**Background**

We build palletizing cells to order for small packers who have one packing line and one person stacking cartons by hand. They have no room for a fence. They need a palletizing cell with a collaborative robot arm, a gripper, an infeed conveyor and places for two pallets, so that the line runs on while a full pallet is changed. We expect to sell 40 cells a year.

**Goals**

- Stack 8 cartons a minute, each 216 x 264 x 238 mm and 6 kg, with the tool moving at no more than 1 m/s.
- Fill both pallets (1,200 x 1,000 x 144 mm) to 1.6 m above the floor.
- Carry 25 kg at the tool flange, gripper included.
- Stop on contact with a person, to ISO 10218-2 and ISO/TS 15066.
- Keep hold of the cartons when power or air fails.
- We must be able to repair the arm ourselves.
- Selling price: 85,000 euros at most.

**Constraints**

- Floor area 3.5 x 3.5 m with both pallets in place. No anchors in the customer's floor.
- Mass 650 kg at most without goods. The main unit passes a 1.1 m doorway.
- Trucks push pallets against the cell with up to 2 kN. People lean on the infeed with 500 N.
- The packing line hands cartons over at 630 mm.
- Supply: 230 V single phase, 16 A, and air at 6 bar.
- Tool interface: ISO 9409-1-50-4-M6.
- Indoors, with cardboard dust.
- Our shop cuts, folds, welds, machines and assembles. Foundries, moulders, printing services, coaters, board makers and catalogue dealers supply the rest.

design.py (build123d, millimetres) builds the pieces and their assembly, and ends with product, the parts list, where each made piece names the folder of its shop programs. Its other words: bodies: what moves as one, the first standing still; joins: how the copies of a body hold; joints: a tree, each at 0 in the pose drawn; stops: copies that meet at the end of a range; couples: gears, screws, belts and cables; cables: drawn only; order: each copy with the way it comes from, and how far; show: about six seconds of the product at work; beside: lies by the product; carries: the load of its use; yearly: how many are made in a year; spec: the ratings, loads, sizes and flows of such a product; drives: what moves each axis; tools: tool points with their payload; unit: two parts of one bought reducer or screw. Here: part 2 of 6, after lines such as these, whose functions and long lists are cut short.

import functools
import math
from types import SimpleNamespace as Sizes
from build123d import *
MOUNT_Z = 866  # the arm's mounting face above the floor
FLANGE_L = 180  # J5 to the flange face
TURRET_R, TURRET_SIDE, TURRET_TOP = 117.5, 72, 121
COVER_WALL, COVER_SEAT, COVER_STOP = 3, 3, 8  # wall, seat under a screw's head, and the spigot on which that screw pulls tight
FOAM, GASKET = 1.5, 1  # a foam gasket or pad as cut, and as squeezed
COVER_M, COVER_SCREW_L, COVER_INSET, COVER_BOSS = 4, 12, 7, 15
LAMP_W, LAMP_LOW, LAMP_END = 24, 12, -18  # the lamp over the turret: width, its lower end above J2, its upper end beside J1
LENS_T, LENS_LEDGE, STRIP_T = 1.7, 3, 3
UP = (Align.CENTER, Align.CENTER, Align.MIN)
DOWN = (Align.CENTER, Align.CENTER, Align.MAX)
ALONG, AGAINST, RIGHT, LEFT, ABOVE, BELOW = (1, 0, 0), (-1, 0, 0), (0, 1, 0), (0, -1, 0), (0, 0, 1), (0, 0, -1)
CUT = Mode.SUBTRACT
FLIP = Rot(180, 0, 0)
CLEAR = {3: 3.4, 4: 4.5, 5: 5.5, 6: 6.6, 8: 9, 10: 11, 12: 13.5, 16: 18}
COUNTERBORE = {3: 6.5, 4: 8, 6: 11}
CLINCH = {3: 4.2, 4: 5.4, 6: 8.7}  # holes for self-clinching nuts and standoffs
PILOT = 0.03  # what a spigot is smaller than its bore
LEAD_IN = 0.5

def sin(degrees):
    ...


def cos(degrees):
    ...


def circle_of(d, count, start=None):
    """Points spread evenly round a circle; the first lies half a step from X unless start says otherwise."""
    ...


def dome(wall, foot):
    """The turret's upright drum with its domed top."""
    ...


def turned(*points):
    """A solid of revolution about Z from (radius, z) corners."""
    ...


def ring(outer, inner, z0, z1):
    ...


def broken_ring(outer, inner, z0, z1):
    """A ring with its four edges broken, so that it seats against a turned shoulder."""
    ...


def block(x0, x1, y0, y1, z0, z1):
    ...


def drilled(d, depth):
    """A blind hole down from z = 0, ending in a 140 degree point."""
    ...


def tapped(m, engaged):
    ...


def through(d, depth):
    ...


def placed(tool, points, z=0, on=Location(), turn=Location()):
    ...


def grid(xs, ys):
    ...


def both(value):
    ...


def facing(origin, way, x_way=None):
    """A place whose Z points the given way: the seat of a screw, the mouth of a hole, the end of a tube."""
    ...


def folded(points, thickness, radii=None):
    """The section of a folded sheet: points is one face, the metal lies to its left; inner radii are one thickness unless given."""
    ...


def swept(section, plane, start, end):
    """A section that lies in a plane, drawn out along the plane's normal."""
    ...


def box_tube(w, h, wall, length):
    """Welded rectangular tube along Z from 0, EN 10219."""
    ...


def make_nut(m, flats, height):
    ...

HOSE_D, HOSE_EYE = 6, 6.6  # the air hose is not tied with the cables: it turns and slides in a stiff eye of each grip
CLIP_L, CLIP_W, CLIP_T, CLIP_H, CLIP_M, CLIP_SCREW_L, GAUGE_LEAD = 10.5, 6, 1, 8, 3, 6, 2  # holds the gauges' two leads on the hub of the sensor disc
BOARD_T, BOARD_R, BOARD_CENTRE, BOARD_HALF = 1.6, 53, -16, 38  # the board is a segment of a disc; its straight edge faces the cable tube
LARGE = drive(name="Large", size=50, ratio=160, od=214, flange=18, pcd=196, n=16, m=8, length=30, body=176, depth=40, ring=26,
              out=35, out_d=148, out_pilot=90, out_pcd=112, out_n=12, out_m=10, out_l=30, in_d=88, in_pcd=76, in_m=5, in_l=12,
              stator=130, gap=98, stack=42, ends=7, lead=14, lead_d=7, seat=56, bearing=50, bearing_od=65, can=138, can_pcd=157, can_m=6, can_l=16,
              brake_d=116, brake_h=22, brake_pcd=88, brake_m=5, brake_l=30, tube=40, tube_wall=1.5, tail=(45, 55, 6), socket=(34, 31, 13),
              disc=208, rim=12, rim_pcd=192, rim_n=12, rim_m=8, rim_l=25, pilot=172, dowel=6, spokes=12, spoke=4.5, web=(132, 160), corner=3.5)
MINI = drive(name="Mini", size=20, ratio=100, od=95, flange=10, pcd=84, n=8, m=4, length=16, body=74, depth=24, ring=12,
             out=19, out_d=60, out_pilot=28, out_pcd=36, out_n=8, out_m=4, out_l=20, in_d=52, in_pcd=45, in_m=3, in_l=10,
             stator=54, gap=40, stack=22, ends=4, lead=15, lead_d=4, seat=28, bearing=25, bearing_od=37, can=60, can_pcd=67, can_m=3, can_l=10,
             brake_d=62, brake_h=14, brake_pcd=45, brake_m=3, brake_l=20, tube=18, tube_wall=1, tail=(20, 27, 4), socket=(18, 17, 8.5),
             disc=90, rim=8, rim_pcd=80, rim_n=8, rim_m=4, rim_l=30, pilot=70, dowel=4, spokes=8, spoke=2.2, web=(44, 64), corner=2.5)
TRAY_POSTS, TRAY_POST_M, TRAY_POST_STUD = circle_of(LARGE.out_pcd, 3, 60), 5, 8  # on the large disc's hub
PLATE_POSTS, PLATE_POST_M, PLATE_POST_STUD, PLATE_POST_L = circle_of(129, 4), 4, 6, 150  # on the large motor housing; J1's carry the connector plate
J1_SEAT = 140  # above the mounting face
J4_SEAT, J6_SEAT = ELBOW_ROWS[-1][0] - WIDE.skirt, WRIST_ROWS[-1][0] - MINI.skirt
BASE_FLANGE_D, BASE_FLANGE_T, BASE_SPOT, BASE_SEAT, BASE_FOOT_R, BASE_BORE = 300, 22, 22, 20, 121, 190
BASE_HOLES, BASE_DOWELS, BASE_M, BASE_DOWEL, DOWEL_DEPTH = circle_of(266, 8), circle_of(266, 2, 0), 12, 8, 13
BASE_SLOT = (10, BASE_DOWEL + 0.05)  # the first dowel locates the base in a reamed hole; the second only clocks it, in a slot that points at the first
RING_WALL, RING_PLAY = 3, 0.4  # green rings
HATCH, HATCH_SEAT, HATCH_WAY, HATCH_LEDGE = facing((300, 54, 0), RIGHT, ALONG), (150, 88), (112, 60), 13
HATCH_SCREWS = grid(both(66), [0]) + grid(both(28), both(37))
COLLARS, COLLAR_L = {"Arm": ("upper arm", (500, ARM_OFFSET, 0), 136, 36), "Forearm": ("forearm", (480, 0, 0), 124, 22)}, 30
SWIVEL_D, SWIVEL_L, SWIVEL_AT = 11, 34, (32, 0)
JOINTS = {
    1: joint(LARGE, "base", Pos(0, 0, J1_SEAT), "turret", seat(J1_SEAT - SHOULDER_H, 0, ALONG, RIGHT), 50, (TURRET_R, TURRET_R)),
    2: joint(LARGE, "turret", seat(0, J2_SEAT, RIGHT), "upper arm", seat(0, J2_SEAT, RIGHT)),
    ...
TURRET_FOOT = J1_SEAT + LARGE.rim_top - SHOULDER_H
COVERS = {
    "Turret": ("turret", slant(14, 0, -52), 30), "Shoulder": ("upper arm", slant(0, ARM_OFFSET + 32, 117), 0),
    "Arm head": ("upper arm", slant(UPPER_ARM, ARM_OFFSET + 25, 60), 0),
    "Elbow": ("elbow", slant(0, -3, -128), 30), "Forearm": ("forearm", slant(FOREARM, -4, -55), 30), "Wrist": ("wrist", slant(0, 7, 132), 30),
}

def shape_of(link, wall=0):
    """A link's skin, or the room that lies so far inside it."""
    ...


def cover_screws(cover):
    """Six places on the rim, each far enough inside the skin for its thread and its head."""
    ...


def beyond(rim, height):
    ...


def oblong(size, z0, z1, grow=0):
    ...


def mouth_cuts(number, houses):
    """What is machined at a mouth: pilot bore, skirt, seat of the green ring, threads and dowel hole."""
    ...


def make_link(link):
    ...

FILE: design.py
def base_outline():
    """The base as cast, outside and inside, from the foot up."""
    top = J1_SEAT + LARGE.skirt
    outside = [(BASE_FLANGE_D / 2, 0), (BASE_FLANGE_D / 2 - 1, BASE_FLANGE_T), (BASE_FOOT_R + 4, BASE_FLANGE_T), (BASE_FOOT_R, BASE_FLANGE_T + 4), (TURRET_R - 1.2, top)]
    inside = [(BASE_BORE / 2, 0), (BASE_BORE / 2 - 2, J1_SEAT - LARGE.ring - 8), (LARGE.body / 2 - 3, J1_SEAT - LARGE.ring + 5)]
    return outside, inside


def make_base():
    outside, inside = base_outline()
    with BuildPart() as base:
        add(turned(*outside, (inside[-1][0], outside[-1][1]), *inside[::-1]))
        add(mouth_cuts(1, True), mode=CUT)
        add(placed(ring(BASE_SPOT, 0, BASE_SEAT, BASE_FLANGE_T + 10), BASE_HOLES), mode=CUT)
        add(placed(through(CLEAR[BASE_M], BASE_FLANGE_T), BASE_HOLES, BASE_FLANGE_T), mode=CUT)
        add(placed(drilled(BASE_DOWEL, DOWEL_DEPTH), BASE_DOWELS[:1], turn=FLIP), mode=CUT)
        with BuildSketch():
            with Locations(BASE_DOWELS[1]):
                SlotOverall(*BASE_SLOT)
        extrude(amount=DOWEL_DEPTH, mode=CUT)
    return base.part


def make_green_ring(number):
    j = JOINTS[number]
    inner, top = j.ring_r[1] - RING_WALL + RING_PLAY, j.size.skirt
    with BuildPart() as band:
        add(turned((inner, top - j.ring_l), (j.ring_r[0], top - j.ring_l), (j.ring_r[1], top), (inner, top)))
    return band.part


def lamp_window(play):
    """A strip that runs up the turret's cover and over its top."""
    w = LAMP_W - 2 * play
    with BuildPart(mode=Mode.PRIVATE) as window:
        add(block(LAMP_LOW, 140, -140, LAMP_END, -w / 2, w / 2))
        add(Solid.make_cylinder(w / 2, 60, Plane((LAMP_LOW, -140, 0), z_dir=RIGHT)))
        add(Solid.make_cylinder(w / 2, 60, Plane((80, LAMP_END, 0), z_dir=ALONG)))
    return window.part


def cover_screw_hole():
    return turned((0, 0), (CLEAR[COVER_M] / 2, 0), (CLEAR[COVER_M] / 2, GASKET + COVER_SEAT), (4, GASKET + COVER_SEAT), (4, 120), (0, 120))


def make_cover(cover):
    link, rim, _ = COVERS[cover]
    screws = cover_screws(cover)
    with BuildPart() as cap:
        add(shape_of(link))
        add(beyond(rim, GASKET), mode=Mode.INTERSECT)
        add(shape_of(link, COVER_WALL).cut(*placed(ring(COVER_BOSS - 2, 0, -1, 90), screws, on=rim.location)), mode=CUT)
        add(placed(ring(COVER_STOP, 0, 0, GASKET), screws, on=rim.location))
        add(placed(cover_screw_hole(), screws, on=rim.location), mode=CUT)
        if cover == "Turret":
            add([lamp_window(LENS_LEDGE), lamp_window(0) - dome(LENS_T + 0.1, TURRET_FOOT)], mode=CUT)
    return cap.part


def make_hatch_cover():
    with BuildPart() as cap:
        add(shape_of("forearm"))
        add(oblong(HATCH_SEAT, GASKET, 40, -0.5).moved(HATCH), mode=Mode.INTERSECT)
        add(shape_of("forearm", COVER_WALL) & oblong(HATCH_WAY, 0, 40).moved(HATCH), mode=CUT)
        add(placed(ring(COVER_STOP, 0, 0, GASKET), HATCH_SCREWS, on=HATCH))
        add(placed(cover_screw_hole(), HATCH_SCREWS, on=HATCH), mode=CUT)
    return cap.part


def make_hatch_gasket():
    with BuildPart() as gasket:
        add(oblong(HATCH_SEAT, 0, FOAM, -0.5))
        add([oblong(HATCH_WAY, 0, FOAM), *placed(through(COVER_STOP + 0.6, FOAM), HATCH_SCREWS, FOAM)], mode=CUT)
    return gasket.part


def make_collar(name):
    """A little larger than the link's waist is inside, with a hole for the air swivel."""
    with BuildPart() as collar:
        add(ring(*COLLARS[name][2:], *both(COLLAR_L / 2)))
        add(placed(ring(SWIVEL_D - 1, 0, *both(COLLAR_L / 2)), [SWIVEL_AT]), mode=CUT)
    return collar.part


def make_air_swivel():
    """A push-in fitting at each end, one of them on ball bearings; drawn as one piece"""
    with BuildPart() as swivel:
        add(broken_ring(SWIVEL_D, 4, *both(SWIVEL_L / 2)))
        add([ring(HOSE_D, 0, z, z / 4) for z in both(SWIVEL_L / 2)], mode=CUT)
    return swivel.part


def make_lamp_lens():
    with BuildPart() as lens:
        add(dome(0, TURRET_FOOT))
        add(dome(LENS_T, TURRET_FOOT), mode=CUT)
        add(lamp_window(0.5), mode=Mode.INTERSECT)
    return lens.part


def make_lamp_strip():
    with BuildPart() as strip:
        add(dome(LENS_T + 0.1, TURRET_FOOT))
        add(dome(LENS_T + STRIP_T, TURRET_FOOT), mode=CUT)
        add(block(LAMP_LOW, 140, -140, LAMP_END, -5, 5), mode=Mode.INTERSECT)
    return strip.part


def make_cover_gasket(cover):
    """Drawn as cut, on the rim's plane; the cover squeezes it by a third."""
    link, rim, _ = COVERS[cover]
    face = max((f for f in make_link(link).faces().filter_by(GeomType.PLANE) if abs(rim.to_local_coords(f.center()).Z) < 0.01), key=lambda f: f.area)
    face = rim.to_local_coords(face)
    with BuildPart() as gasket:
        extrude(Face(face.outer_wire(), [max(face.inner_wires(), key=lambda w: w.length)]), amount=FOAM, dir=(0, 0, 1))
        add(placed(through(COVER_STOP + 0.6, FOAM), cover_screws(cover), FOAM), mode=CUT)
    return gasket.part


# Each cable's diameter and its place in the harness; the numbers are the motors
LANES = {"air": (HOSE_D, 0, 3.9), "tool": (3.5, 0, -4.9), "socket 1": (3, 4.4, -1.6), "socket 2": (3, -3.6, -0.7), "bus": (3.5, -6.2, 2.6),
         "torque 1": (GAUGE_LEAD, -1.1, -1.2), "torque 2": (GAUGE_LEAD, 1.1, -1.2), "cells": (2.5, 0, -1),
         1: (7, -12, 9), 2: (7, -11.5, -2), 3: (7, 11.5, -2.5), 4: (5, 5, -6.5), 5: (5, -4.3, -5.2), 6: (5, 6.3, 2)}
# The arm's connector plate hangs under J1, in the pedestal; z = 0 is its underside. Sockets are (place, thread, flange, their nut's flats and height)
CONNECTOR_D, CONNECTOR_T, SOCKET_BACK, SOCKET_FRONT = 150, 3, 18, 25
CONNECTOR_PLATE = JOINTS[1].fixed * Pos(0, 0, LARGE.back - PLATE_POST_L - CONNECTOR_T)
BASE_SOCKETS = {"Power": ((-26, 0), 50, 60, 60, 6), "Signal": ((36, 18), 25, 32, 30, 5), "Air": ((36, -20), 16, 22, 24, 8)}


def make_connector_plate():
    with BuildPart() as plate:
        with BuildSketch():
            Circle(CONNECTOR_D / 2)
            for holes, d in [(PLATE_POSTS, CLEAR[PLATE_POST_M]), *(([at], m + 0.4) for at, m, *_ in BASE_SOCKETS.values())]:
                with Locations(*holes):
                    Circle(d / 2, mode=CUT)
        extrude(amount=CONNECTOR_T)
    return plate.part


def make_base_socket(name):
    _, m, flange, *_ = BASE_SOCKETS[name]
    with BuildPart() as socket:
        add(turned((0, SOCKET_BACK), (m / 2, SOCKET_BACK), (m / 2, 0), (flange / 2, 0), (flange / 2, -4), (m / 2, -4), (m / 2, -SOCKET_FRONT), (0, -SOCKET_FRONT)))
    return socket.part


def make_socket_nut(name):
    _, m, _, flats, height = BASE_SOCKETS[name]
    return make_nut(m, flats, height)


# Tool flange, ISO 9409-1-50-4-M6; z = 0 is its face.
FLANGE_D, FLANGE_H, FLANGE_FLOOR, FLANGE_WAY = 112, FLANGE_L - J6_SEAT - MINI.rim_top, 18, 24
ISO_PILOT, ISO_PILOT_H, ISO_HOLES, ISO_PIN_AT, ISO_M, ISO_ENGAGED = 31.5, 7, circle_of(50, 4), (25, 0), 6, 10
FLANGE_SEAT = FLANGE_H + MINI.rim - 1 - MINI.rim_l
SOCKET_Z, SOCKET_D, SOCKET_SPOT, SOCKET_FLAT = 30, 12, 18, FLANGE_D / 2 - 1.5
FLANGE_SOCKETS = [facing((SOCKET_FLAT * cos(a), SOCKET_FLAT * sin(a), SOCKET_Z), (cos(a), sin(a), 0), ABOVE) for a in (225, 315)]
FLANGE_SCREW = facing((FLANGE_D / 2 * cos(345), FLANGE_D / 2 * sin(345), SOCKET_Z), (cos(345), sin(345), 0))  # takes a clip for a tool's own cable


def tool_flange_outline():
    """The bore from the top, the bore from the face, and the outside."""
    c, r = LEAD_IN, FLANGE_D / 2
    inside = [(MINI.pilot / 2 + c, FLANGE_H), (MINI.pilot / 2, FLANGE_H - c), (MINI.pilot / 2, FLANGE_H - 5), (MINI.pilot / 2 - 3, FLANGE_H - 5),
              (MINI.pilot / 2 - 3, FLANGE_FLOOR), (FLANGE_WAY / 2, FLANGE_FLOOR)]
    pilot = [(ISO_PILOT / 2 + c, 0), (ISO_PILOT / 2, c), (ISO_PILOT / 2, ISO_PILOT_H), (FLANGE_WAY / 2, ISO_PILOT_H)]
    return inside, pilot, [(r - 1, 0), (r, 1), (r, FLANGE_H - 1), (r - 1, FLANGE_H)]


def make_tool_flange():
    inside, pilot, outside = tool_flange_outline()
    with BuildPart() as flange:
        add(turned(*inside, *pilot[::-1], *outside))
        add(placed(through(CLEAR[MINI.rim_m], FLANGE_H), MINI.rim_holes, FLANGE_H), mode=CUT)
        add(placed(through(COUNTERBORE[MINI.rim_m], FLANGE_SEAT), MINI.rim_holes, FLANGE_SEAT), mode=CUT)
        add(placed(drilled(MINI.dowel_hole, 2 * MINI.dowel), [MINI.dowel_at], FLANGE_H), mode=CUT)
        add(placed(tapped(ISO_M, ISO_ENGAGED), ISO_HOLES, turn=FLIP), mode=CUT)
        add(placed(drilled(ISO_M, ISO_ENGAGED), [ISO_PIN_AT], turn=FLIP), mode=CUT)
        add([turned((0, 3), (SOCKET_SPOT / 2, 3), (SOCKET_SPOT / 2, 0), (SOCKET_D / 2, 0), (SOCKET_D / 2, -26), (0, -26)).moved(place) for place in FLANGE_SOCKETS],
            mode=CUT)
        add(tapped(4, 8).moved(FLANGE_SCREW), mode=CUT)
    return flange.part


def make_flange_seal():
    """Shuts the flange's way round the air swivel and the gripper's cable."""
    with BuildPart() as seal:
        add([ring(FLANGE_WAY + 2, 0, ISO_PILOT_H + 1, FLANGE_FLOOR), ring(FLANGE_WAY + 5, 0, FLANGE_FLOOR, FLANGE_FLOOR + 2)])
        add([ring(d, 0, 0, FLANGE_H).moved(Pos(x, y)) for d, x, y in ((SWIVEL_D - 0.5, *LANES["air"][1:]), LANES["tool"])], mode=CUT)
    return seal.part


def make_flange_socket():
    with BuildPart() as socket:
        add(turned((0, -10), (SOCKET_D / 2, -10), (SOCKET_D / 2, 0), (8.5, 0), (8.5, 4), (7, 4), (7, 9), (5, 11), (0, 11)))
    return socket.part


# Battery tray behind the shoulder cover; z = 0 is its underside, X runs up the arm.
TRAY_POST_H, TRAY_T, CELL_D, CELL_L, CELL_X, CELL_Y = 95, 2, 17, 50.5, 32, 9
TRAY = JOINTS[2].moved * Pos(0, 0, LARGE.top + TRAY_POST_H)
STRAP_X, STRAP_W, STRAP_T, STRAP_SCREW_Y, STRAP_H = CELL_X + CELL_L / 2, 22, 1, 26, CELL_D + GASKET
STRAP_HOLES, DOME_AT, DOME_R, DOME_H = grid([STRAP_X], both(STRAP_SCREW_Y)), (-20, 0), 44, 36
DOME_HOLES = grid([DOME_AT[0]], both(DOME_R + 7))
TRAY_VENTS = grid((-40, -20, 0), (-20, 0, 20)) + grid((10, 46), [48])
BACKUP_L, BACKUP_W, BACKUP_AT, BACKUP_HOLES, BACKUP_POST_H = 48, 22, (32, -46), grid(both(20), [0]), 8  # the cells' board
BACKUP_PLUGS = {"cell 1": (11, 7), "cell 2": (11, -7), "bus": (-11, -7)}
BACKUP_POSTS = [(BACKUP_AT[0] + x, BACKUP_AT[1] + y) for x, y in BACKUP_HOLES]


def make_battery_tray():
    with BuildPart() as tray:
        with BuildSketch() as sheet:
            Polygon((-83, -16), (-40, -62), (28, -74), (46, -74), (86, -34), (86, 34), (46, 74), (28, 74), (-40, 62), (-83, 16), align=None)
            fillet(sheet.vertices(), 6)
            for holes, d in ((TRAY_POSTS, CLEAR[TRAY_POST_M]), (STRAP_HOLES + DOME_HOLES, CLINCH[4]), (BACKUP_POSTS, CLINCH[3]), (TRAY_VENTS, 10)):
                with Locations(*holes):
                    Circle(d / 2, mode=CUT)
        extrude(amount=TRAY_T)
    return tray.part


def make_cell():
    with BuildPart() as cell:
        Cylinder(CELL_D / 2, CELL_L, align=UP)
        chamfer(cell.edges().filter_by(GeomType.CIRCLE), 0.8)
    return cell.part


def make_battery_strap():
    y, foot, end = CELL_Y + CELL_D / 2 + 0.4, STRAP_SCREW_Y + 6, CELL_L / 2 + GASKET
    with BuildPart() as strap:
        add(swept(folded([(-foot, 0), (-y, 0), (-y, STRAP_H), (y, STRAP_H), (y, 0), (foot, 0)], STRAP_T), Plane.YZ, -STRAP_W / 2, STRAP_W / 2))
        add(swept(folded([(-end, 6), (-end, STRAP_H), (end, STRAP_H), (end, 6)], STRAP_T), Plane.XZ, -6, 6))  # tabs over the ends of the cells
        add(placed(through(CLEAR[4], STRAP_T), grid([0], both(STRAP_SCREW_Y)), STRAP_T), mode=CUT)
    return strap.part


def make_cell_pad():
    with BuildPart() as pad:
        Box(9, 12, FOAM, align=DOWN)
    return pad.part


def make_inner_cover():
    with BuildPart() as cap:
        with BuildSketch():
            SlotOverall(2 * DOME_R + 26, 14, rotation=90)
        extrude(amount=3)
        Cylinder(DOME_R, DOME_H, align=UP)
        fillet(cap.edges().sort_by(Axis.Z)[-1], 14)
        with BuildPart(mode=CUT) as room:
            Cylinder(DOME_R - 2, DOME_H - 2, align=UP)
            fillet(room.edges().sort_by(Axis.Z)[-1], 12)
        add(placed(through(CLEAR[4], 3), grid([0], both(DOME_R + 7)), 3), mode=CUT)
    return cap.part


def make_battery_board():
    with BuildPart() as board:
        with BuildSketch():
            Rectangle(BACKUP_L, BACKUP_W)
            with Locations(*BACKUP_HOLES):
                Circle(1.6, mode=CUT)
        extrude(amount=BOARD_T)
    return board.part


# ---- Gripper: z = 0 is the flange face, and the beam runs along y ----
ADAPTER_D, ADAPTER_T, ADAPTER_SEAT, ADAPTER_SPIGOT, ADAPTER_WAY, CABLE_WAY = 145, 19, 10, 5, 22, 18
PIN_SHANK, PIN_HEAD = 4, ISO_ENGAGED - 0.7  # the locating pin is shut in between its shoulder and the floor of the flange's hole
BEAM_W, BEAM_H, BEAM_L, BEAM_CORE, BEAM_CAP_T = 80, 40, 400, 18, 4
SLOT_W, SLOT_LIP, SLOT_INNER, SLOT_DEPTH = 8, 4, 16, 11  # 8 mm T-slot
BEAM_Z = -ADAPTER_T - BEAM_H / 2
BEAM_WAY, SLEEVE_D, SLEEVE_WALL = 20.5, 21, 1.5  # the hose and the cable with its M8 plug pass through the beam in a rubber sleeve
BEAM_HOLES = grid(both(BEAM_W / 4), both(45))
HEAD_Y, HEAD_STOP_Y = 137, 186  # each head from the middle, and the screw under the beam that stops it outward
SLIDER_W, SLIDER_FLOOR, SLIDER_LUG, SLIDER_PLAY, SLIDER_SEAT = 40, 19, 12, 0.3, 10
SLIDER_HOLES = grid(both(24), [0])
BOX_L, BOX_W, BOX_H, BOX_POCKET = 178, 88, 42, (146, 64, 29, 11)  # ejector housing; its pocket
BOX_TOP = -ADAPTER_T - BEAM_H - SLIDER_FLOOR - SLIDER_PLAY
BOX_SCREWS, BOX_NOTCH = grid(both(81), both(30)), (52, 22)  # the housing drops over the ejector's fittings by this notch, which lets its exhaust out too
PORT_X, PORT_Z, PORTS = 14, 12, {"air": (-1, 12, 16), "tool": (1, 10, 16)}  # push-in fitting 6 and M8 socket: side, diameter and length on the ejector
PLATE_L, PLATE_W, LID_T, PLATE_T = 232, 150, 8, 16
PLATE_POCKET, PLATE_RECESS = (184, 116, 6, 9), (198, 128, GASKET, 15)  # vacuum chamber and the seat of its gasket
LID_Z = BOX_TOP - BOX_H - LID_T
PLATE_Z = LID_Z - PLATE_T
PLATE_SCREWS, PLATE_SEAT = grid((-105, -63, 0, 63, 105), both(68.5)), 10
CUPS, CUP_D, CUP_H, CUP_THREAD, CUP_PITCH = grid((-84, -42, 0, 42, 84), (-52, 0, 52)), 40, 48, 9.73, 0.907  # G1/8
EJECTOR_L, EJECTOR_W, EJECTOR_H, EJECTOR_SCREWS, SUCTION_D = 120, 40, 24, grid(both(52), [0]), 12
DISTRIBUTOR_L, DISTRIBUTOR_W, DISTRIBUTOR_H = 104, 92, 24  # it stops the heads inward
INLET_X, OUTLET_Y, COLLAR_H = 38, 24, 3  # its ports look down, where a hand unplugs the gripper
CORNER_R, BOX_ENGAGED, LID_M, LID_SEAL_T = 3, 7, 6, 1


def adapter_outline():
    """From the spigot outward, and from the underside up."""
    spigot, r = (ISO_PILOT - PILOT) / 2, ADAPTER_D / 2
    return [(spigot - LEAD_IN, ADAPTER_SPIGOT), (spigot, ADAPTER_SPIGOT - LEAD_IN), (spigot, 0), (r - 1, 0), (r, -1)], [(r - 1, -ADAPTER_T), (r, 1 - ADAPTER_T)]


def make_adapter():
    """ISO 9409-1-50-4-M6 on its upper side."""
    upper, lower = adapter_outline()
    with BuildPart() as adapter:
        add(turned((ADAPTER_WAY / 2, ADAPTER_SPIGOT), *upper, *lower[::-1], (ADAPTER_WAY / 2, -ADAPTER_T)))
        add(placed(through(CLEAR[ISO_M], ADAPTER_T), ISO_HOLES), mode=CUT)
        add(placed(through(COUNTERBORE[6], ADAPTER_T - ADAPTER_SEAT), ISO_HOLES, -ADAPTER_SEAT), mode=CUT)
        add(placed(through(ISO_M, ADAPTER_T), BEAM_HOLES) + placed(through(PIN_SHANK, ADAPTER_T), [ISO_PIN_AT]), mode=CUT)
    return adapter.part


def make_diamond_pin():
    """It only clocks the adapter, which the pilot centres: its head is relieved toward the pilot and away from it."""
    with BuildPart() as pin:
        Cylinder(ISO_M / 2, PIN_HEAD, align=UP)
        chamfer(pin.edges().sort_by(Axis.Z)[-1], LEAD_IN)
        with BuildSketch():
            Polygon((2.5, 0), (0, 4.5), (-2.5, 0), (0, -4.5), align=None)
        extrude(amount=PIN_HEAD, mode=Mode.INTERSECT)
        Cylinder(PIN_SHANK / 2 + 0.01, 8, align=DOWN)
    return pin.part


def beam_section():
    slot = [(-SLOT_W / 2, 1), (-SLOT_W / 2, -SLOT_LIP), (-SLOT_INNER / 2, -SLOT_LIP), (-SLOT_INNER / 2, -SLOT_LIP - 2.5), (-SLOT_W / 2, -SLOT_DEPTH)]
    mouths = [Location((x, y), 0 if y > 0 else 180)
              for x, y in grid(both(BEAM_W / 4), both(BEAM_H / 2))] + [Location((x, 0), -90 if x > 0 else 90) for x in both(BEAM_W / 2)]
    with BuildSketch(mode=Mode.PRIVATE) as section:
        RectangleRounded(BEAM_W, BEAM_H, 4)
        with Locations(*mouths):
            Polygon(*slot, *[(-x, y) for x, y in slot[::-1]], align=None, mode=CUT)
        RectangleRounded(BEAM_CORE, BEAM_H - 8, 3, mode=CUT)
        with Locations(*grid(both(BEAM_W / 4), [0])):
            Circle(4.5, mode=CUT)
    return section.sketch


def make_beam():
    with BuildPart() as beam:
        add(swept(beam_section().face(), Plane.XZ, -BEAM_L / 2, BEAM_L / 2))
        add(placed(through(CLEAR[6], BEAM_H), BEAM_HOLES, BEAM_H / 2) + placed(through(BEAM_WAY, BEAM_H), [(0, 0)], BEAM_H / 2), mode=CUT)
        add(placed(through(4, 4), grid([0], both(HEAD_STOP_Y)), -BEAM_H / 2, turn=FLIP), mode=CUT)
    return beam.part


def make_beam_sleeve():
    with BuildPart() as sleeve:
        add(ring(SLEEVE_D, SLEEVE_D - 2 * SLEEVE_WALL, *both(BEAM_H / 2)))
    return sleeve.part


def make_beam_cap():
    with BuildPart() as cap:
        with BuildSketch():
            RectangleRounded(BEAM_W, BEAM_H, 4)
        extrude(amount=BEAM_CAP_T)
        with BuildSketch():
            RectangleRounded(BEAM_CORE - 0.6, BEAM_H - 8.6, 3)
        extrude(amount=-8)
        for z in (-3, -6):
            with BuildSketch(Plane.XY.offset(z)):
                RectangleRounded(BEAM_CORE + 0.04, BEAM_H - 7.96, 3)  # ribs, 0.4 proud until the channel folds them; drawn as fitted
            extrude(amount=-1)
    return cap.part


def slider_outline():
    """Across the beam, from the slider's foot: a tongue runs in the far slot, and the knob draws the near lug against the beam."""
    x, far, top, mid = BEAM_W / 2, -BEAM_W / 2 - SLIDER_PLAY, SLIDER_FLOOR + SLIDER_PLAY + BEAM_H - 8, SLIDER_FLOOR + SLIDER_PLAY + BEAM_H / 2
    tongue = SLOT_W / 2 - SLIDER_PLAY
    return [(-34, 0, 0), (34, 0, 0), (x + SLIDER_LUG, SLIDER_FLOOR - 4, 0), (x + SLIDER_LUG, top, 0), (x, top, 0), (x, SLIDER_FLOOR, 4.2), (far - 4.5, SLIDER_FLOOR, 4.2),
            (far - 4.5, mid - SLOT_W / 2, 4.2),
            (far + 3.5, mid - SLOT_W / 2, 0), (far + 3.5, mid + tongue, 0), (far - SLIDER_LUG, mid + tongue, 0), (far - SLIDER_LUG, SLIDER_FLOOR - 4, 0)]


def rounded_polygon(corners):
    face = Face(Wire.make_polygon([(x, y, 0) for x, y, _ in corners]))
    for x, y, r in corners:
        if r:
            face = face.fillet_2d(r, [min(face.vertices(), key=lambda v: (Vector(v) - Vector(x, y)).length)])
    return face


def make_slider():
    with BuildPart() as slider:
        add(swept(rounded_polygon(slider_outline()), Plane.XZ, -SLIDER_W / 2, SLIDER_W / 2))
        add(placed(through(CLEAR[6], SLIDER_FLOOR), SLIDER_HOLES, SLIDER_FLOOR) + placed(through(COUNTERBORE[6], SLIDER_FLOOR - SLIDER_SEAT), SLIDER_HOLES, SLIDER_FLOOR),
            mode=CUT)
        add(through(CLEAR[8], SLIDER_LUG).moved(facing((BEAM_W / 2 + SLIDER_LUG, 0, BEAM_Z - BOX_TOP), ALONG)), mode=CUT)
    return slider.part


def make_slot_nut():
    with BuildPart() as nut:
        with BuildSketch(Plane.XZ):
            Polygon((-3.8, -1), (-3.8, -SLOT_LIP), (-7.5, -SLOT_LIP), (-7.5, -6.3), (-3.8, -10.3), (3.8, -10.3), (7.5, -6.3), (7.5, -SLOT_LIP), (3.8, -SLOT_LIP),
                    (3.8, -1), align=None)
        extrude(amount=11, both=True)
        add(through(8, 11), mode=CUT)
    return nut.part


def make_ejector_housing():
    length, width, depth, radius = BOX_POCKET
    with BuildPart() as housing:
        with BuildSketch():
            RectangleRounded(BOX_L, BOX_W, CORNER_R)
        extrude(amount=BOX_H)
        with BuildSketch():
            RectangleRounded(length, width, radius)
        extrude(amount=depth, mode=CUT)
        add(placed(through(6, BOX_H - depth), SLIDER_HOLES, BOX_H), mode=CUT)
        add(placed(tapped(LID_M, BOX_ENGAGED), BOX_SCREWS, turn=FLIP), mode=CUT)
        add(block(*both(BOX_NOTCH[0] / 2), -BOX_W / 2, 0, 0, BOX_NOTCH[1]), mode=CUT)
    return housing.part


def make_cup_plate_lid():
    with BuildPart() as lid:
        with BuildSketch():
            RectangleRounded(PLATE_L, PLATE_W, CORNER_R)
            for holes, d in ((PLATE_SCREWS + EJECTOR_SCREWS, 4), (BOX_SCREWS, CLEAR[LID_M]), ([(0, 0)], SUCTION_D)):
                with Locations(*holes):
                    Circle(d / 2, mode=CUT)
        extrude(amount=LID_T)
    return lid.part


def make_cup_plate_gasket():
    with BuildPart() as gasket:
        with BuildSketch():
            RectangleRounded(PLATE_RECESS[0] - 0.6, PLATE_RECESS[1] - 0.6, PLATE_RECESS[3])
            RectangleRounded(*PLATE_POCKET[:2], PLATE_POCKET[3], mode=CUT)
        extrude(amount=FOAM)
    return gasket.part

def make_cup_plate():
    with BuildPart() as plate:
        with BuildSketch():
            RectangleRounded(PLATE_L, PLATE_W, CORNER_R)
            for holes, d in ((CUPS, CUP_THREAD), (PLATE_SCREWS, CLEAR[4])):
                with Locations(*holes):
                    Circle(d / 2, mode=CUT)
        extrude(amount=PLATE_T)
        for length, width, depth, radius in (PLATE_RECESS, PLATE_POCKET):
            with BuildSketch(Plane.XY.offset(PLATE_T)):
                RectangleRounded(length, width, radius)
            extrude(amount=-depth, mode=CUT)
        add(placed(ring(COUNTERBORE[4], 0, 0, PLATE_T - PLATE_SEAT), PLATE_SCREWS), mode=CUT)
    return plate.part


def make_suction_cup():
    r = CUP_D / 2
    folds = [(9, -7), (r - 1, -12), (r - 1, -14), (12, -19), (r, -24), (r, -26), (12, -31), (r, -36), (r, -38), (13, -42), (r, 1 - CUP_H), (r, -CUP_H)]
    with BuildPart() as cup:
        add(turned((2.5, 7.5), (CUP_THREAD / 2, 7.5), (CUP_THREAD / 2, 0), (9, 0), *folds, (r - 2, -CUP_H), (10, -42), (10, -14), (2.5, -10)))
    return cup.part


def make_ejector():
    with BuildPart() as ejector:
        with BuildSketch():
            RectangleRounded(EJECTOR_L, EJECTOR_W, 4)
            with Locations(*EJECTOR_SCREWS):
                Circle(CLEAR[4] / 2, mode=CUT)
        extrude(amount=EJECTOR_H)
        add(ring(SUCTION_D, 0, 0, 12), mode=CUT)
        add([ring(d, 0, 0, length).moved(facing((side * PORT_X, -EJECTOR_W / 2, PORT_Z), LEFT)) for side, d, length in PORTS.values()])
    return ejector.part


def make_distributor():
    with BuildPart() as distributor:
        with BuildSketch():
            RectangleRounded(DISTRIBUTOR_W, DISTRIBUTOR_L, 6)
            Circle(CABLE_WAY / 2, mode=CUT)
            with Locations(*BEAM_HOLES):
                Circle(CLEAR[6] / 2, mode=CUT)
        extrude(amount=-DISTRIBUTOR_H)
        for side, d, _ in PORTS.values():
            add(placed(through(d, COLLAR_H), [(side * INLET_X, 0), (side * PORT_X, OUTLET_Y), (-side * PORT_X, -OUTLET_Y)], -DISTRIBUTOR_H))
    return distributor.part


# ---- Base frame and pedestal ----
TUBE, TUBE_WALL, FRAME_LOW = 80, 4, 38
TUBE_Z, FRAME_TOP, FRAME_X0, FRAME_X1, FRAME_HALF = FRAME_LOW + TUBE / 2, FRAME_LOW + TUBE, -790, 1085, 300
RAIL_L, CROSS_L = FRAME_X1 - FRAME_X0 - 2 * TUBE, 2 * (FRAME_HALF - TUBE)
WING_X0, WING_HALF, WING_TOP, WING_T = -715, 483, 110, 4
FOOT_X, FOOT_Y, FOOT_PLATE_T, FOOT_PLATE_W, FOOT_M = (-673, 1030), 410, 15, 70, 16
STOP_X, STOP_END, STOP_FOOT_Y = -555, 1333, 1280
CROSS_X = (STOP_X, -340, -120, 290, 790)
# Each pallet stop is screwed by its flange to a pad in a notch of the wing; a root tube joins the pad to the rail, in line with a cross tube.
# The flange stands back so far that the screws' heads stay behind the pallet's guide
ROOT_H, ROOT_WALL, ROOT_L, ROOT_Z, STOP_PAD_H, STOP_PAD_T, STOP_FLANGE_W, STOP_FLANGE_T, STOP_M = 60, 5, 130, 74, 64, 20, 150, 15, 12
STOP_PAD_Y, STOP_HOLES = FRAME_HALF + ROOT_L, grid(both(57), both(18))
STOP_Y, NOTCH_W = STOP_PAD_Y + STOP_PAD_T + STOP_FLANGE_T, STOP_FLANGE_W + 2
RIB_X = [STOP_X + x for x in both((NOTCH_W + WING_T) / 2)]  # they close the notch
DECK_X0, DECK_HALF, DECK_T, DECK_HOLES = -770, 270, 2, grid((-604, -230), both(160))  # holes by which it is lifted, and through which it drains
# The pedestal is a weldment of its own, whose floor plate is screwed to a seat on the frame
FLOOR_X0, FLOOR_X1, FLOOR_HALF, FLOOR_PLATE_T, SEAT_T, SEAT_W, SEAT_M = -162.5, 330, 275, 20, 20, 60, 12
SEAT_HOLES = grid((-132, 0, 132, 300), both(245)) + grid((-132, 300), both(70))
BOTTOM_X1, BOTTOM_HALF, BOTTOM_T, BOTTOM_GLANDS = 1045, 238, 2, grid(range(380, 606, 45), [110])  # the sheet that closes the cabinet from below
RECEIVER_AT, RECEIVER_D, RECEIVER_L, RECEIVER_FOOT_T = (555, -115), 150, 330, 3  # the air receiver stands on it
RECEIVER_HOLES = grid(both(100), both(85))
# An eye in each stop sees the pallet's corner block only when it lies against stop and guide. It looks out of one wall, and is reached through the other
PALLET_EYE_Y, PALLET_EYE_HOLE = WING_HALF + 27, 25
LEAD_WAY, LEAD_WAY_X = 16, -26  # its lead runs inside stop, root, rail and cross tube: the holes, and their place beside the stop's middle
RAIL_LEAD_AT = STOP_X + LEAD_WAY_X - FRAME_X0 - TUBE
# A bent tube ties the conveyor to the frame and carries its leads; a straight one takes them on through the cross tubes, to under the cabinet
TIE_D, TIE_WALL, TIE_HOLE, TIE_BEND, TIE_X, TIE_Y, TIE_Z, TIE_TOP = 30, 3, 30.4, 60, -977, -26, 62, 262
TIE_END, CONDUIT_X0, CONDUIT_X1 = *[STOP_X + x for x in both(TUBE / 2 - TUBE_WALL - 2)], 345
EYE_D, EYE_L, EYE_NUT_H, EYE_HOLE, GLAND_D, GLAND_HOLE = 12, 45, 10.8, 12.6, 16, 16.4
COLUMN, COLUMN_WALL, COLUMN_HOLE, TRUNK_Z = 200, 8, 70, 300
HAND_HOLE, HAND_HOLE_Z = 114, (640, 772)  # through them a hand reaches the arm's plugs and the board of J1
PAD, PAD_T, PAD_HOLE, PAD_SEAT, PAD_CORNERS = 320, 24, 176, BASE_FLANGE_D + 4, grid(both(135), both(135))
COLUMN_Z = FRAME_TOP + SEAT_T + FLOOR_PLATE_T
COLUMN_L = MOUNT_Z - PAD_T - COLUMN_Z
GUSSET_W, GUSSET_H, GUSSET_T, GUSSET_AT = 165, 320, 10, 70
SILL, SILL_T, SILL_X0, SILL_X1, SILL_SCREW_Z, SILL_SCREWS = 40, 5, -150, 1045, 147, (-120, 90, 771, 1029)
BAR_X0, BAR_X1, BAR_Y, BAR_W, BAR_T, BAR_HOLES = 360, 730, 260, 40, 8, (400, 545, 690)  # carries the switchgear plate


def make_plate_bar():
    with BuildPart() as bar:
        add(block(BAR_X0, BAR_X1, *both(BAR_W / 2), *both(BAR_T / 2)))
        add(placed(through(6, BAR_T), grid(BAR_HOLES, [0]), BAR_T / 2), mode=CUT)
    return bar.part


def make_frame_rail():
    with BuildPart() as tube:
        add(box_tube(TUBE, TUBE, TUBE_WALL, RAIL_L))
        add(through(LEAD_WAY, TUBE).moved(facing((TUBE / 2, 0, RAIL_LEAD_AT), ALONG)), mode=CUT)
    return tube.part


def tie_place(length):
    """Where the conveyor's tie passes a tube that lies across the frame; the tube's Y points down."""
    return Vector(TUBE / 2, TUBE_Z - TIE_Z, length / 2 + TIE_Y)


def make_frame_tube(length, pierced=True):
    with BuildPart() as tube:
        add(box_tube(TUBE, TUBE, TUBE_WALL, length))
        if pierced:
            add(through(TIE_HOLE, TUBE).moved(facing(tie_place(length), ALONG)), mode=CUT)
    return tube.part


def make_conveyor_tie():
    with BuildPart() as tie:
        with BuildLine(Plane.XZ.offset(-TIE_Y)) as path:
            FilletPolyline((TIE_END, TIE_Z), (TIE_X, TIE_Z), (TIE_X, TIE_TOP), radius=TIE_BEND)
        with BuildSketch(Plane.YZ.shift_origin((0, TIE_Y, TIE_Z)).offset(TIE_END)):
            Circle(TIE_D / 2)
            Circle(TIE_D / 2 - TIE_WALL, mode=CUT)
        sweep(path=path.line)
    return tie.part


def make_tube_bush():
    """Keeps the leads off the cut ends of conduit and tie."""
    bore = TIE_D - 2 * TIE_WALL
    with BuildPart() as bush:
        add([ring(bore + 0.6, bore - 2.5, -10, 0), ring(TIE_D, bore - 2.5, 0, 2)])
    return bush.part


def make_conduit():
    with BuildPart() as conduit:
        add(ring(TIE_D, TIE_D - 2 * TIE_WALL, 0, CONDUIT_X1 - CONDUIT_X0))
    return conduit.part


def make_pallet_stop():
    with BuildPart() as tube:
        add(box_tube(TUBE, TUBE, TUBE_WALL, STOP_END - STOP_Y))
        add(through(CLEAR[FOOT_M], TUBE_WALL).moved(facing((0, -TUBE / 2, STOP_FOOT_Y - STOP_Y), LEFT)), mode=CUT)
        add(through(PALLET_EYE_HOLE, TUBE).moved(facing((TUBE / 2, 0, PALLET_EYE_Y - STOP_Y), ALONG)), mode=CUT)
    return tube.part


def make_stop_root():
    with BuildPart() as tube:
        add(box_tube(TUBE, ROOT_H, ROOT_WALL, ROOT_L))
    return tube.part


def make_stop_pad():
    with BuildPart() as pad:
        with BuildSketch():
            Rectangle(NOTCH_W, STOP_PAD_H)
            with Locations(*STOP_HOLES):
                Circle(STOP_M / 2, mode=CUT)
            with Locations((0, TUBE_Z - ROOT_Z)):
                SlotCenterToCenter(-2 * LEAD_WAY_X, LEAD_WAY, mode=CUT)
        extrude(amount=STOP_PAD_T)
    return pad.part


def make_stop_flange():
    with BuildPart() as flange:
        with BuildSketch():
            with Locations((0, TUBE_Z - ROOT_Z)):
                RectangleRounded(STOP_FLANGE_W, TUBE + 8, 6)
                SlotCenterToCenter(-2 * LEAD_WAY_X, LEAD_WAY, mode=CUT)
            with Locations(*STOP_HOLES):
                Circle(CLEAR[STOP_M] / 2, mode=CUT)
        extrude(amount=STOP_FLANGE_T)
    return flange.part


def make_tube_cap():
    with BuildPart() as cap:
        with BuildSketch():
            RectangleRounded(TUBE, TUBE, 2 * TUBE_WALL)
        extrude(amount=WING_T)
    return cap.part


def make_wing(side):
    """Folded guide for the pallet's long side; side -1 is the door's."""
    section = [(side * WING_HALF, FRAME_LOW), (side * WING_HALF, WING_TOP), (side * FRAME_HALF, WING_TOP)]
    with BuildPart() as wing:
        add(swept(folded(section[::side], WING_T), Plane.YZ, WING_X0 + WING_T, FRAME_X1 - WING_T))
        add(block(STOP_X - NOTCH_W / 2, STOP_X + NOTCH_W / 2, side * (STOP_PAD_Y + STOP_PAD_T / 2), side * WING_HALF, FRAME_LOW, WING_TOP), mode=CUT)
    return wing.part


def make_wing_cap():
    with BuildPart() as cap:
        with BuildSketch():
            Rectangle(WING_HALF - FRAME_HALF, WING_TOP - FRAME_LOW, align=Align.MIN)
            fillet(vertices().group_by(Axis.X)[-1].sort_by(Axis.Y)[-1], 2 * WING_T)
        extrude(amount=WING_T / 2, both=True)
    return cap.part


def make_wing_rib():
    w, h = WING_HALF - FRAME_HALF - WING_T, WING_TOP - FRAME_LOW - WING_T
    with BuildPart() as rib:
        with BuildSketch():
            Polygon((0, 0), (w, 0), (w, h - 2 * WING_T), (w - 2 * WING_T, h), (0, h), align=None)
        extrude(amount=WING_T / 2, both=True)
    return rib.part


def make_foot_plate():
    with BuildPart() as plate:
        add(block(-FOOT_PLATE_W / 2, FOOT_PLATE_W / 2, FRAME_HALF - FOOT_Y, WING_HALF - WING_T - FOOT_Y, 0, FOOT_PLATE_T))
        add(ring(FOOT_M, 0, 0, FOOT_PLATE_T), mode=CUT)
    return plate.part


def make_levelling_foot(base, height):
    with BuildPart() as foot:
        add(turned((0, 0), (base / 2, 0), (base / 2, 4), (0.3 * base, 8), (0.17 * base, 21), (FOOT_M / 2, 22), (FOOT_M / 2, height), (0, height)))
    return foot.part


def make_pedestal_seat():
    with BuildPart() as seat_plate:
        with BuildSketch():
            with Locations(((FLOOR_X0 + FLOOR_X1) / 2, 0)):
                Rectangle(FLOOR_X1 - FLOOR_X0, 2 * FLOOR_HALF)
                RectangleRounded(FLOOR_X1 - FLOOR_X0 - 2 * SEAT_W, 2 * (FLOOR_HALF - SEAT_W), 20, mode=CUT)
            with Locations(*SEAT_HOLES):
                Circle(SEAT_M / 2, mode=CUT)
        extrude(amount=SEAT_T)
    return seat_plate.part


def make_floor_plate():
    with BuildPart() as plate:
        with BuildSketch():
            with Locations(((FLOOR_X0 + FLOOR_X1) / 2, 0)):
                RectangleRounded(FLOOR_X1 - FLOOR_X0, 2 * FLOOR_HALF, 10)
            with Locations(*SEAT_HOLES):
                Circle(CLEAR[SEAT_M] / 2, mode=CUT)
        extrude(amount=FLOOR_PLATE_T)
    return plate.part


def make_bottom_sheet():
    with BuildPart() as sheet:
        add(block(FLOOR_X1, BOTTOM_X1, *both(BOTTOM_HALF), 0, BOTTOM_T))
        add(placed(through(GLAND_HOLE, BOTTOM_T), BOTTOM_GLANDS, BOTTOM_T) + placed(through(CLINCH[6], BOTTOM_T), RECEIVER_HOLES, BOTTOM_T, Pos(RECEIVER_AT)), mode=CUT)
    return sheet.part


def make_air_receiver():
    r, half, axis = RECEIVER_D / 2, RECEIVER_L / 2, RECEIVER_D / 2 + 10
    with BuildPart() as receiver:
        with Locations((0, 0, axis)):
            Cylinder(r, RECEIVER_L - 20, rotation=(0, 90, 0))
        fillet(receiver.edges().filter_by(GeomType.CIRCLE), 45)
        add(ring(22, 0, -half, half).moved(facing((0, 0, axis), ALONG)))  # its two ports
        for x in sorted({x for x, _ in RECEIVER_HOLES}):
            add([block(x - 15, x + 15, -97, 97, 0, RECEIVER_FOOT_T), block(x - 2, x + 2, -45, 45, 0, axis - 45)])
        add(placed(through(CLEAR[6], RECEIVER_FOOT_T), RECEIVER_HOLES, RECEIVER_FOOT_T), mode=CUT)
    return receiver.part


def make_column():
    with BuildPart() as column:
        add(box_tube(COLUMN, COLUMN, COLUMN_WALL, COLUMN_L))
        add([through(d, COLUMN_WALL).moved(facing((COLUMN / 2, 0, z - COLUMN_Z), ALONG)) for d, z in [(COLUMN_HOLE, TRUNK_Z), *grid([HAND_HOLE], HAND_HOLE_Z)]], mode=CUT)
    return column.part


def make_trunk_bush():
    with BuildPart() as bush:
        add([ring(COLUMN_HOLE + 1, COLUMN_HOLE - 8, -COLUMN_WALL - 4, 0), ring(COLUMN_HOLE + 10, COLUMN_HOLE - 8, 0, 3)])
    return bush.part


def make_column_gusset():
    with BuildPart() as gusset:
        with BuildSketch():
            Polygon((15, 0), (GUSSET_W, 0), (GUSSET_W, 20), (20, GUSSET_H), (0, GUSSET_H), (0, 15), align=None)
        extrude(amount=GUSSET_T / 2, both=True)
    return gusset.part


def make_mounting_plate():
    with BuildPart() as pad:
        with BuildSketch(Plane.XY.offset(1)):
            RectangleRounded(PAD, PAD, 20)
            Circle(PAD_HOLE / 2, mode=CUT)
            with Locations(*PAD_CORNERS):
                Circle(CLEAR[6] / 2, mode=CUT)  # to hold it while the seat is milled
        extrude(amount=-PAD_T - 1)
        add(ring(PAD_SEAT, 0, 0, 1), mode=CUT)
        add(placed(through(BASE_M, PAD_T), BASE_HOLES) + placed(drilled(BASE_DOWEL, DOWEL_DEPTH), BASE_DOWELS), mode=CUT)
    return pad.part


def sill_places(side):
    return [x - SILL_X0 if side < 0 else SILL_X1 - x for x in SILL_SCREWS]


def make_sill(side):
    """Angle along X with its heel on the axis; the hood is screwed to its upright leg."""
    with BuildPart() as sill:
        add(block(0, SILL_X1 - SILL_X0, 0, SILL, 0, SILL_T))
        add(block(0, SILL_X1 - SILL_X0, 0, SILL_T, 0, SILL))
        add([through(5, SILL_T).moved(facing((x, 0, SILL_SCREW_Z - FRAME_TOP), LEFT)) for x in sill_places(side)], mode=CUT)
    return sill.part


# ---- Cabinet ----
SKIN_T, CAB_X0, CAB_X1, CAB_HALF, CAB_LOW, KNEE_Z, CAB_TOP, CREST_X = 2, -165, 1056, 325, FRAME_TOP + 1, 760, 1058, 170
SIDE_LEAN, SLOPE, NOSE_R = 29.5, 19, 200
NOSE_X = CAB_X1 - NOSE_R
NOSE_Z = CAB_TOP - (NOSE_R - (NOSE_X - CREST_X) * -sin(SLOPE)) / cos(SLOPE)
EDGE_GAP, END_FLANGE, END_SCREW_Y, END_SCREW_Z = 0.3, 26, 311, (180, 380, 580)
ROOF_SCREWS, FILLER_SCREWS, ROOF_FLANGE, TURRET_HOLE = grid([CAB_X0 + 16], both(139)), grid([CAB_X0 + 16], both(80)), 38, 2 * TURRET_R + 8
FILLER_X1, SLOTTED = -35, 8  # the roof is open toward the front, so that it slides off with the arm in place
ROOF_PLUG_AT, ROOF_PLUG_D = (75, 128), 20
# The sides have ledges under the roof's top and slope; studs in the slope are drawn down on them by nuts from inside
LEDGE_W, TOP_LEDGE, SLOPE_LEDGE, STUD_M, ROOF_STUD_L, STUD_IN, STUD_PLACES = 28, (-120, 55), (30, 770), 5, 12, 16, (40, 260, 480, 700)
COLLAR_R = 126  # the lip of the seal that closes the roof round the arm's base
DOOR_X0, DOOR_X1, DOOR_Z0, DOOR_Z1, DOOR_DEPTH, DOOR_T, DOOR_GAP = 158, 750, 134, 731, 20, 1.5, 4
DOORWAY = (178, 736, 165, 712)
LATCH_X, LATCH_Z, LATCH_GRIP = 723, (206, 654), DOOR_DEPTH + SKIN_T
HINGE_AT, HINGE_Z, HINGE_D, HINGE_L, HINGE_PIN, HINGE_LIFT = (DOOR_X0 - 9, -CAB_HALF - 9), (220, 645), 12, 30, 7, 22
JAMB, JAMB_WALL, JAMB_Z0, JAMB_Z1, TAPE_W, TAPE_T = 20, 2, 165, 735, 9, 6  # post behind the hinges; foam tape
CONTROLLER_W, CONTROLLER_H, CONTROLLER_D, CONTROLLER_Y, CONTROLLER_Z, CONTROLLER_X = 415, 364, 277, -31, 138, 1078
CONTROLLER_BACK = CONTROLLER_X - CONTROLLER_D
CONTROLLER_EARS = grid([CONTROLLER_BACK - 12], [CONTROLLER_Y + y for y in both(150)])  # slotted, so that it slides out through the end wall
SHELF_T, SHELF_X0, SHELF_X1, SHELF_HALF = 3, 770, 1040, 262
NETWORK_AT = (258, 142)
# Mains and air enter by the far side, beside the pallet, where they are shut off and locked: places are (x, z)
MAINS_AT, ISOLATOR_AT, AIR_INLET, AIR_VALVE_AT = (960, 260), (930, 650), (790, 520), (790, 650)
ISOLATOR_SCREWS, ISOLATOR_SHAFT, AIR_VALVE_SCREWS = grid(both(24), both(24)), 12, grid(both(30), [0])
FAN_Z, FAN_CUT, FAN_Y, VENTS = 560, 116, -190, grid([190], range(500, 621, 20))
FAN_SCREWS = grid(both(66), both(66))
ON_SLOPE = Plane((CREST_X, 0, CAB_TOP), x_dir=(cos(SLOPE), 0, -sin(SLOPE)), z_dir=(sin(SLOPE), 0, cos(SLOPE))).location
PENDANT_U, CRADLE_L, CRADLE_W, CRADLE_H, CRADLE_FOOT = 612, 170, 110, 30, 18
CRADLE_HOLES = grid(both(60), both(CRADLE_W / 2 + 11))
CORD_D, CORD_ANGLE, CORD_Y, CORD_HOLE = 6, 57, 22, 20
CORD_ENTRY = facing((NOSE_X + NOSE_R * cos(CORD_ANGLE), CORD_Y, NOSE_Z + NOSE_R * sin(CORD_ANGLE)), (cos(CORD_ANGLE), 0, sin(CORD_ANGLE)),
                    (sin(CORD_ANGLE), 0, -cos(CORD_ANGLE)))
WALL_END = Plane.YZ.offset(CAB_X1).location
WALL_FRONT = Plane.YZ.offset(CAB_X0).location


def on_far_side(at):
    return facing((at[0], CAB_HALF, at[1]), RIGHT, ALONG)


def half_width(z):
    return CAB_HALF - max(z - KNEE_Z, 0) * sin(SIDE_LEAN) / cos(SIDE_LEAN)


def on_nose(angle, inset):
    return NOSE_X + (NOSE_R - inset) * cos(angle), NOSE_Z + (NOSE_R - inset) * sin(angle)


def knee_angle(inset, z=KNEE_Z):
    return math.degrees(math.asin((z - NOSE_Z) / (NOSE_R - inset)))


def crest(inset):
    return CREST_X - inset * sin(SLOPE / 2) / cos(SLOPE / 2), CAB_TOP - inset


def ledge(start, end, roof):
    """The edge of the side at -y under a stretch of the roof, and its length: Z runs along it, and X inward along the roof's underside."""
    a, b = [Vector(at.X, -half_width(at.Z), at.Z) for at in [(roof * Pos(u, 0, -SKIN_T)).position for u in (start, end)]]
    return Plane(a, x_dir=Plane(roof).z_dir.cross(b - a), z_dir=b - a), (b - a).length


LEDGES = [ledge(*TOP_LEDGE, Pos(0, 0, CAB_TOP)), ledge(*SLOPE_LEDGE, ON_SLOPE)]
ROOF_STUDS = [facing((at.X, side * at.Y, at.Z), -Plane(ON_SLOPE).z_dir) for side in (1, -1) for at in [LEDGES[1][0].from_local_coords((STUD_IN, SKIN_T, u)) for u in STUD_PLACES]]


@functools.cache
def plain_side():
    """The side at -y: upright to the knee, then leaning in, with ledges under the roof and a flange under the end wall."""
    inset, t = SKIN_T + EDGE_GAP, SKIN_T
    tangent = 2 * t * sin(SIDE_LEAN / 2) / cos(SIDE_LEAN / 2)
    low, end = KNEE_Z - tangent, CAB_X1 - SKIN_T
    leaning = Plane((0, -CAB_HALF, KNEE_Z), x_dir=ALONG, z_dir=(0, -cos(SIDE_LEAN), sin(SIDE_LEAN)))
    up = lambda x, z: (x, (z - KNEE_Z) / cos(SIDE_LEAN))
    a0, a1 = knee_angle(inset, low), knee_angle(inset, KNEE_Z + tangent * cos(SIDE_LEAN))
    knee_x = on_nose(a1, inset)[0]
    flange_z = (SILL_SCREW_Z + 16, NOSE_Z - 8)
    with BuildPart(mode=Mode.PRIVATE) as panel:
        with BuildSketch(Plane.XZ.offset(CAB_HALF)):
            with BuildLine():
                Polyline(on_nose(a0, inset), (CAB_X0, low), (CAB_X0, CAB_LOW), (end - EDGE_GAP, CAB_LOW), (end - EDGE_GAP, flange_z[0] - 3),
                         (end - 2 * t, flange_z[0] - 3),
                         (end - 2 * t, flange_z[1] + 3), (end - EDGE_GAP, flange_z[1] + 3), on_nose(0, inset))
                ThreePointArc(on_nose(0, inset), on_nose(a0 / 2, inset), on_nose(a0, inset))
            make_face()
        extrude(amount=-t)
        add(swept(folded([(2 * tangent * sin(SIDE_LEAN) - CAB_HALF, KNEE_Z + 2 * tangent * cos(SIDE_LEAN)), (-CAB_HALF, KNEE_Z), (-CAB_HALF, low - tangent)], t),
                  Plane.YZ, CAB_X0, knee_x - 3))
        with BuildSketch(leaning):
            with BuildLine():
                Polyline(up(*on_nose(90 - SLOPE, inset)), up(*crest(inset)), up(CAB_X0, CAB_TOP - inset), (CAB_X0, tangent), (knee_x, tangent))
                ThreePointArc((knee_x, tangent), up(*on_nose((a1 + 90 - SLOPE) / 2, inset)), up(*on_nose(90 - SLOPE, inset)))
            make_face()
        extrude(amount=-t)
        for edge, length in LEDGES:
            down = edge.to_local_coords(edge.origin + edge.z_dir.cross(leaning.z_dir) * 9)
            add(block(-3, length + 3, -6, 3, -t - 1, 1).moved(facing(edge.origin, leaning.z_dir, edge.z_dir)), mode=CUT)
            add(swept(folded([(LEDGE_W, 0), (0, 0), (down.X, down.Y)], t), edge, 0, length))
        add([ring(CLEAR[6], 0, t, 2 * t).moved(stud) for stud in ROOF_STUDS[:len(STUD_PLACES)]], mode=CUT)
        add(swept(folded([(end - 10, -CAB_HALF), (end, -CAB_HALF), (end, END_FLANGE - CAB_HALF)], t), Plane.XY, *flange_z))
        add([through(CLEAR[6], t).moved(facing((x, -CAB_HALF, SILL_SCREW_Z), LEFT)) for x in SILL_SCREWS], mode=CUT)
        add([through(CLINCH[4], t).moved(facing((end, -END_SCREW_Y, z), ALONG)) for z in END_SCREW_Z], mode=CUT)
    return panel.part


def make_door_side():
    x0, x1, z0, z1 = DOORWAY
    with BuildPart() as panel:
        add(plain_side())
        with BuildSketch(Plane.XZ.offset(CAB_HALF)):
            with Locations(((x0 + x1) / 2, (z0 + z1) / 2)):
                RectangleRounded(x1 - x0, z1 - z0, 10)
        extrude(amount=-SKIN_T, mode=CUT)
    return panel.part


def make_far_side():
    with BuildPart() as panel:
        add(mirror(plain_side(), Plane.XZ, mode=Mode.PRIVATE))
        for at, d, holes in ((MAINS_AT, GLAND_HOLE, [(0, 0)]), (AIR_INLET, GLAND_HOLE, [(0, 0)]), (ISOLATOR_AT, ISOLATOR_SHAFT, [(0, 0)]),
                             (ISOLATOR_AT, CLEAR[4], ISOLATOR_SCREWS), (AIR_VALVE_AT, CLINCH[4], AIR_VALVE_SCREWS)):
            add(placed(through(d, SKIN_T), holes, on=on_far_side(at)), mode=CUT)
    return panel.part


def make_front_wall():
    t, top = SKIN_T, CAB_TOP - SKIN_T
    inner = lambda z: half_width(z) - t / cos(SIDE_LEAN)
    knee = KNEE_Z - t * sin(SIDE_LEAN / 2) / cos(SIDE_LEAN / 2)
    edge = [(CAB_HALF - t, CAB_LOW), (CAB_HALF - t, knee - 2), (inner(knee + 2), knee + 2), (inner(top - 2 * t), top - 2 * t)]
    with BuildPart() as wall:
        with BuildSketch(Plane.YZ.offset(CAB_X0)):
            Polygon(*edge, *[(-y, z) for y, z in edge[::-1]], align=None)
            with Locations((FAN_Y, FAN_Z)):
                Rectangle(FAN_CUT, FAN_CUT, mode=CUT)
            with Locations(*VENTS):
                SlotOverall(110, 7, mode=CUT)
            with Locations(*[(FAN_Y + y, FAN_Z + z) for y, z in FAN_SCREWS]):
                Circle(CLINCH[4] / 2, mode=CUT)
        extrude(amount=t)
        add(swept(folded([(CAB_X0 + ROOF_FLANGE, top), (CAB_X0, top), (CAB_X0, top - 10)], t), Plane.XZ, *both(inner(top) - 6)))
        add(placed(through(CLINCH[4], t), ROOF_SCREWS + FILLER_SCREWS, top), mode=CUT)
    return wall.part
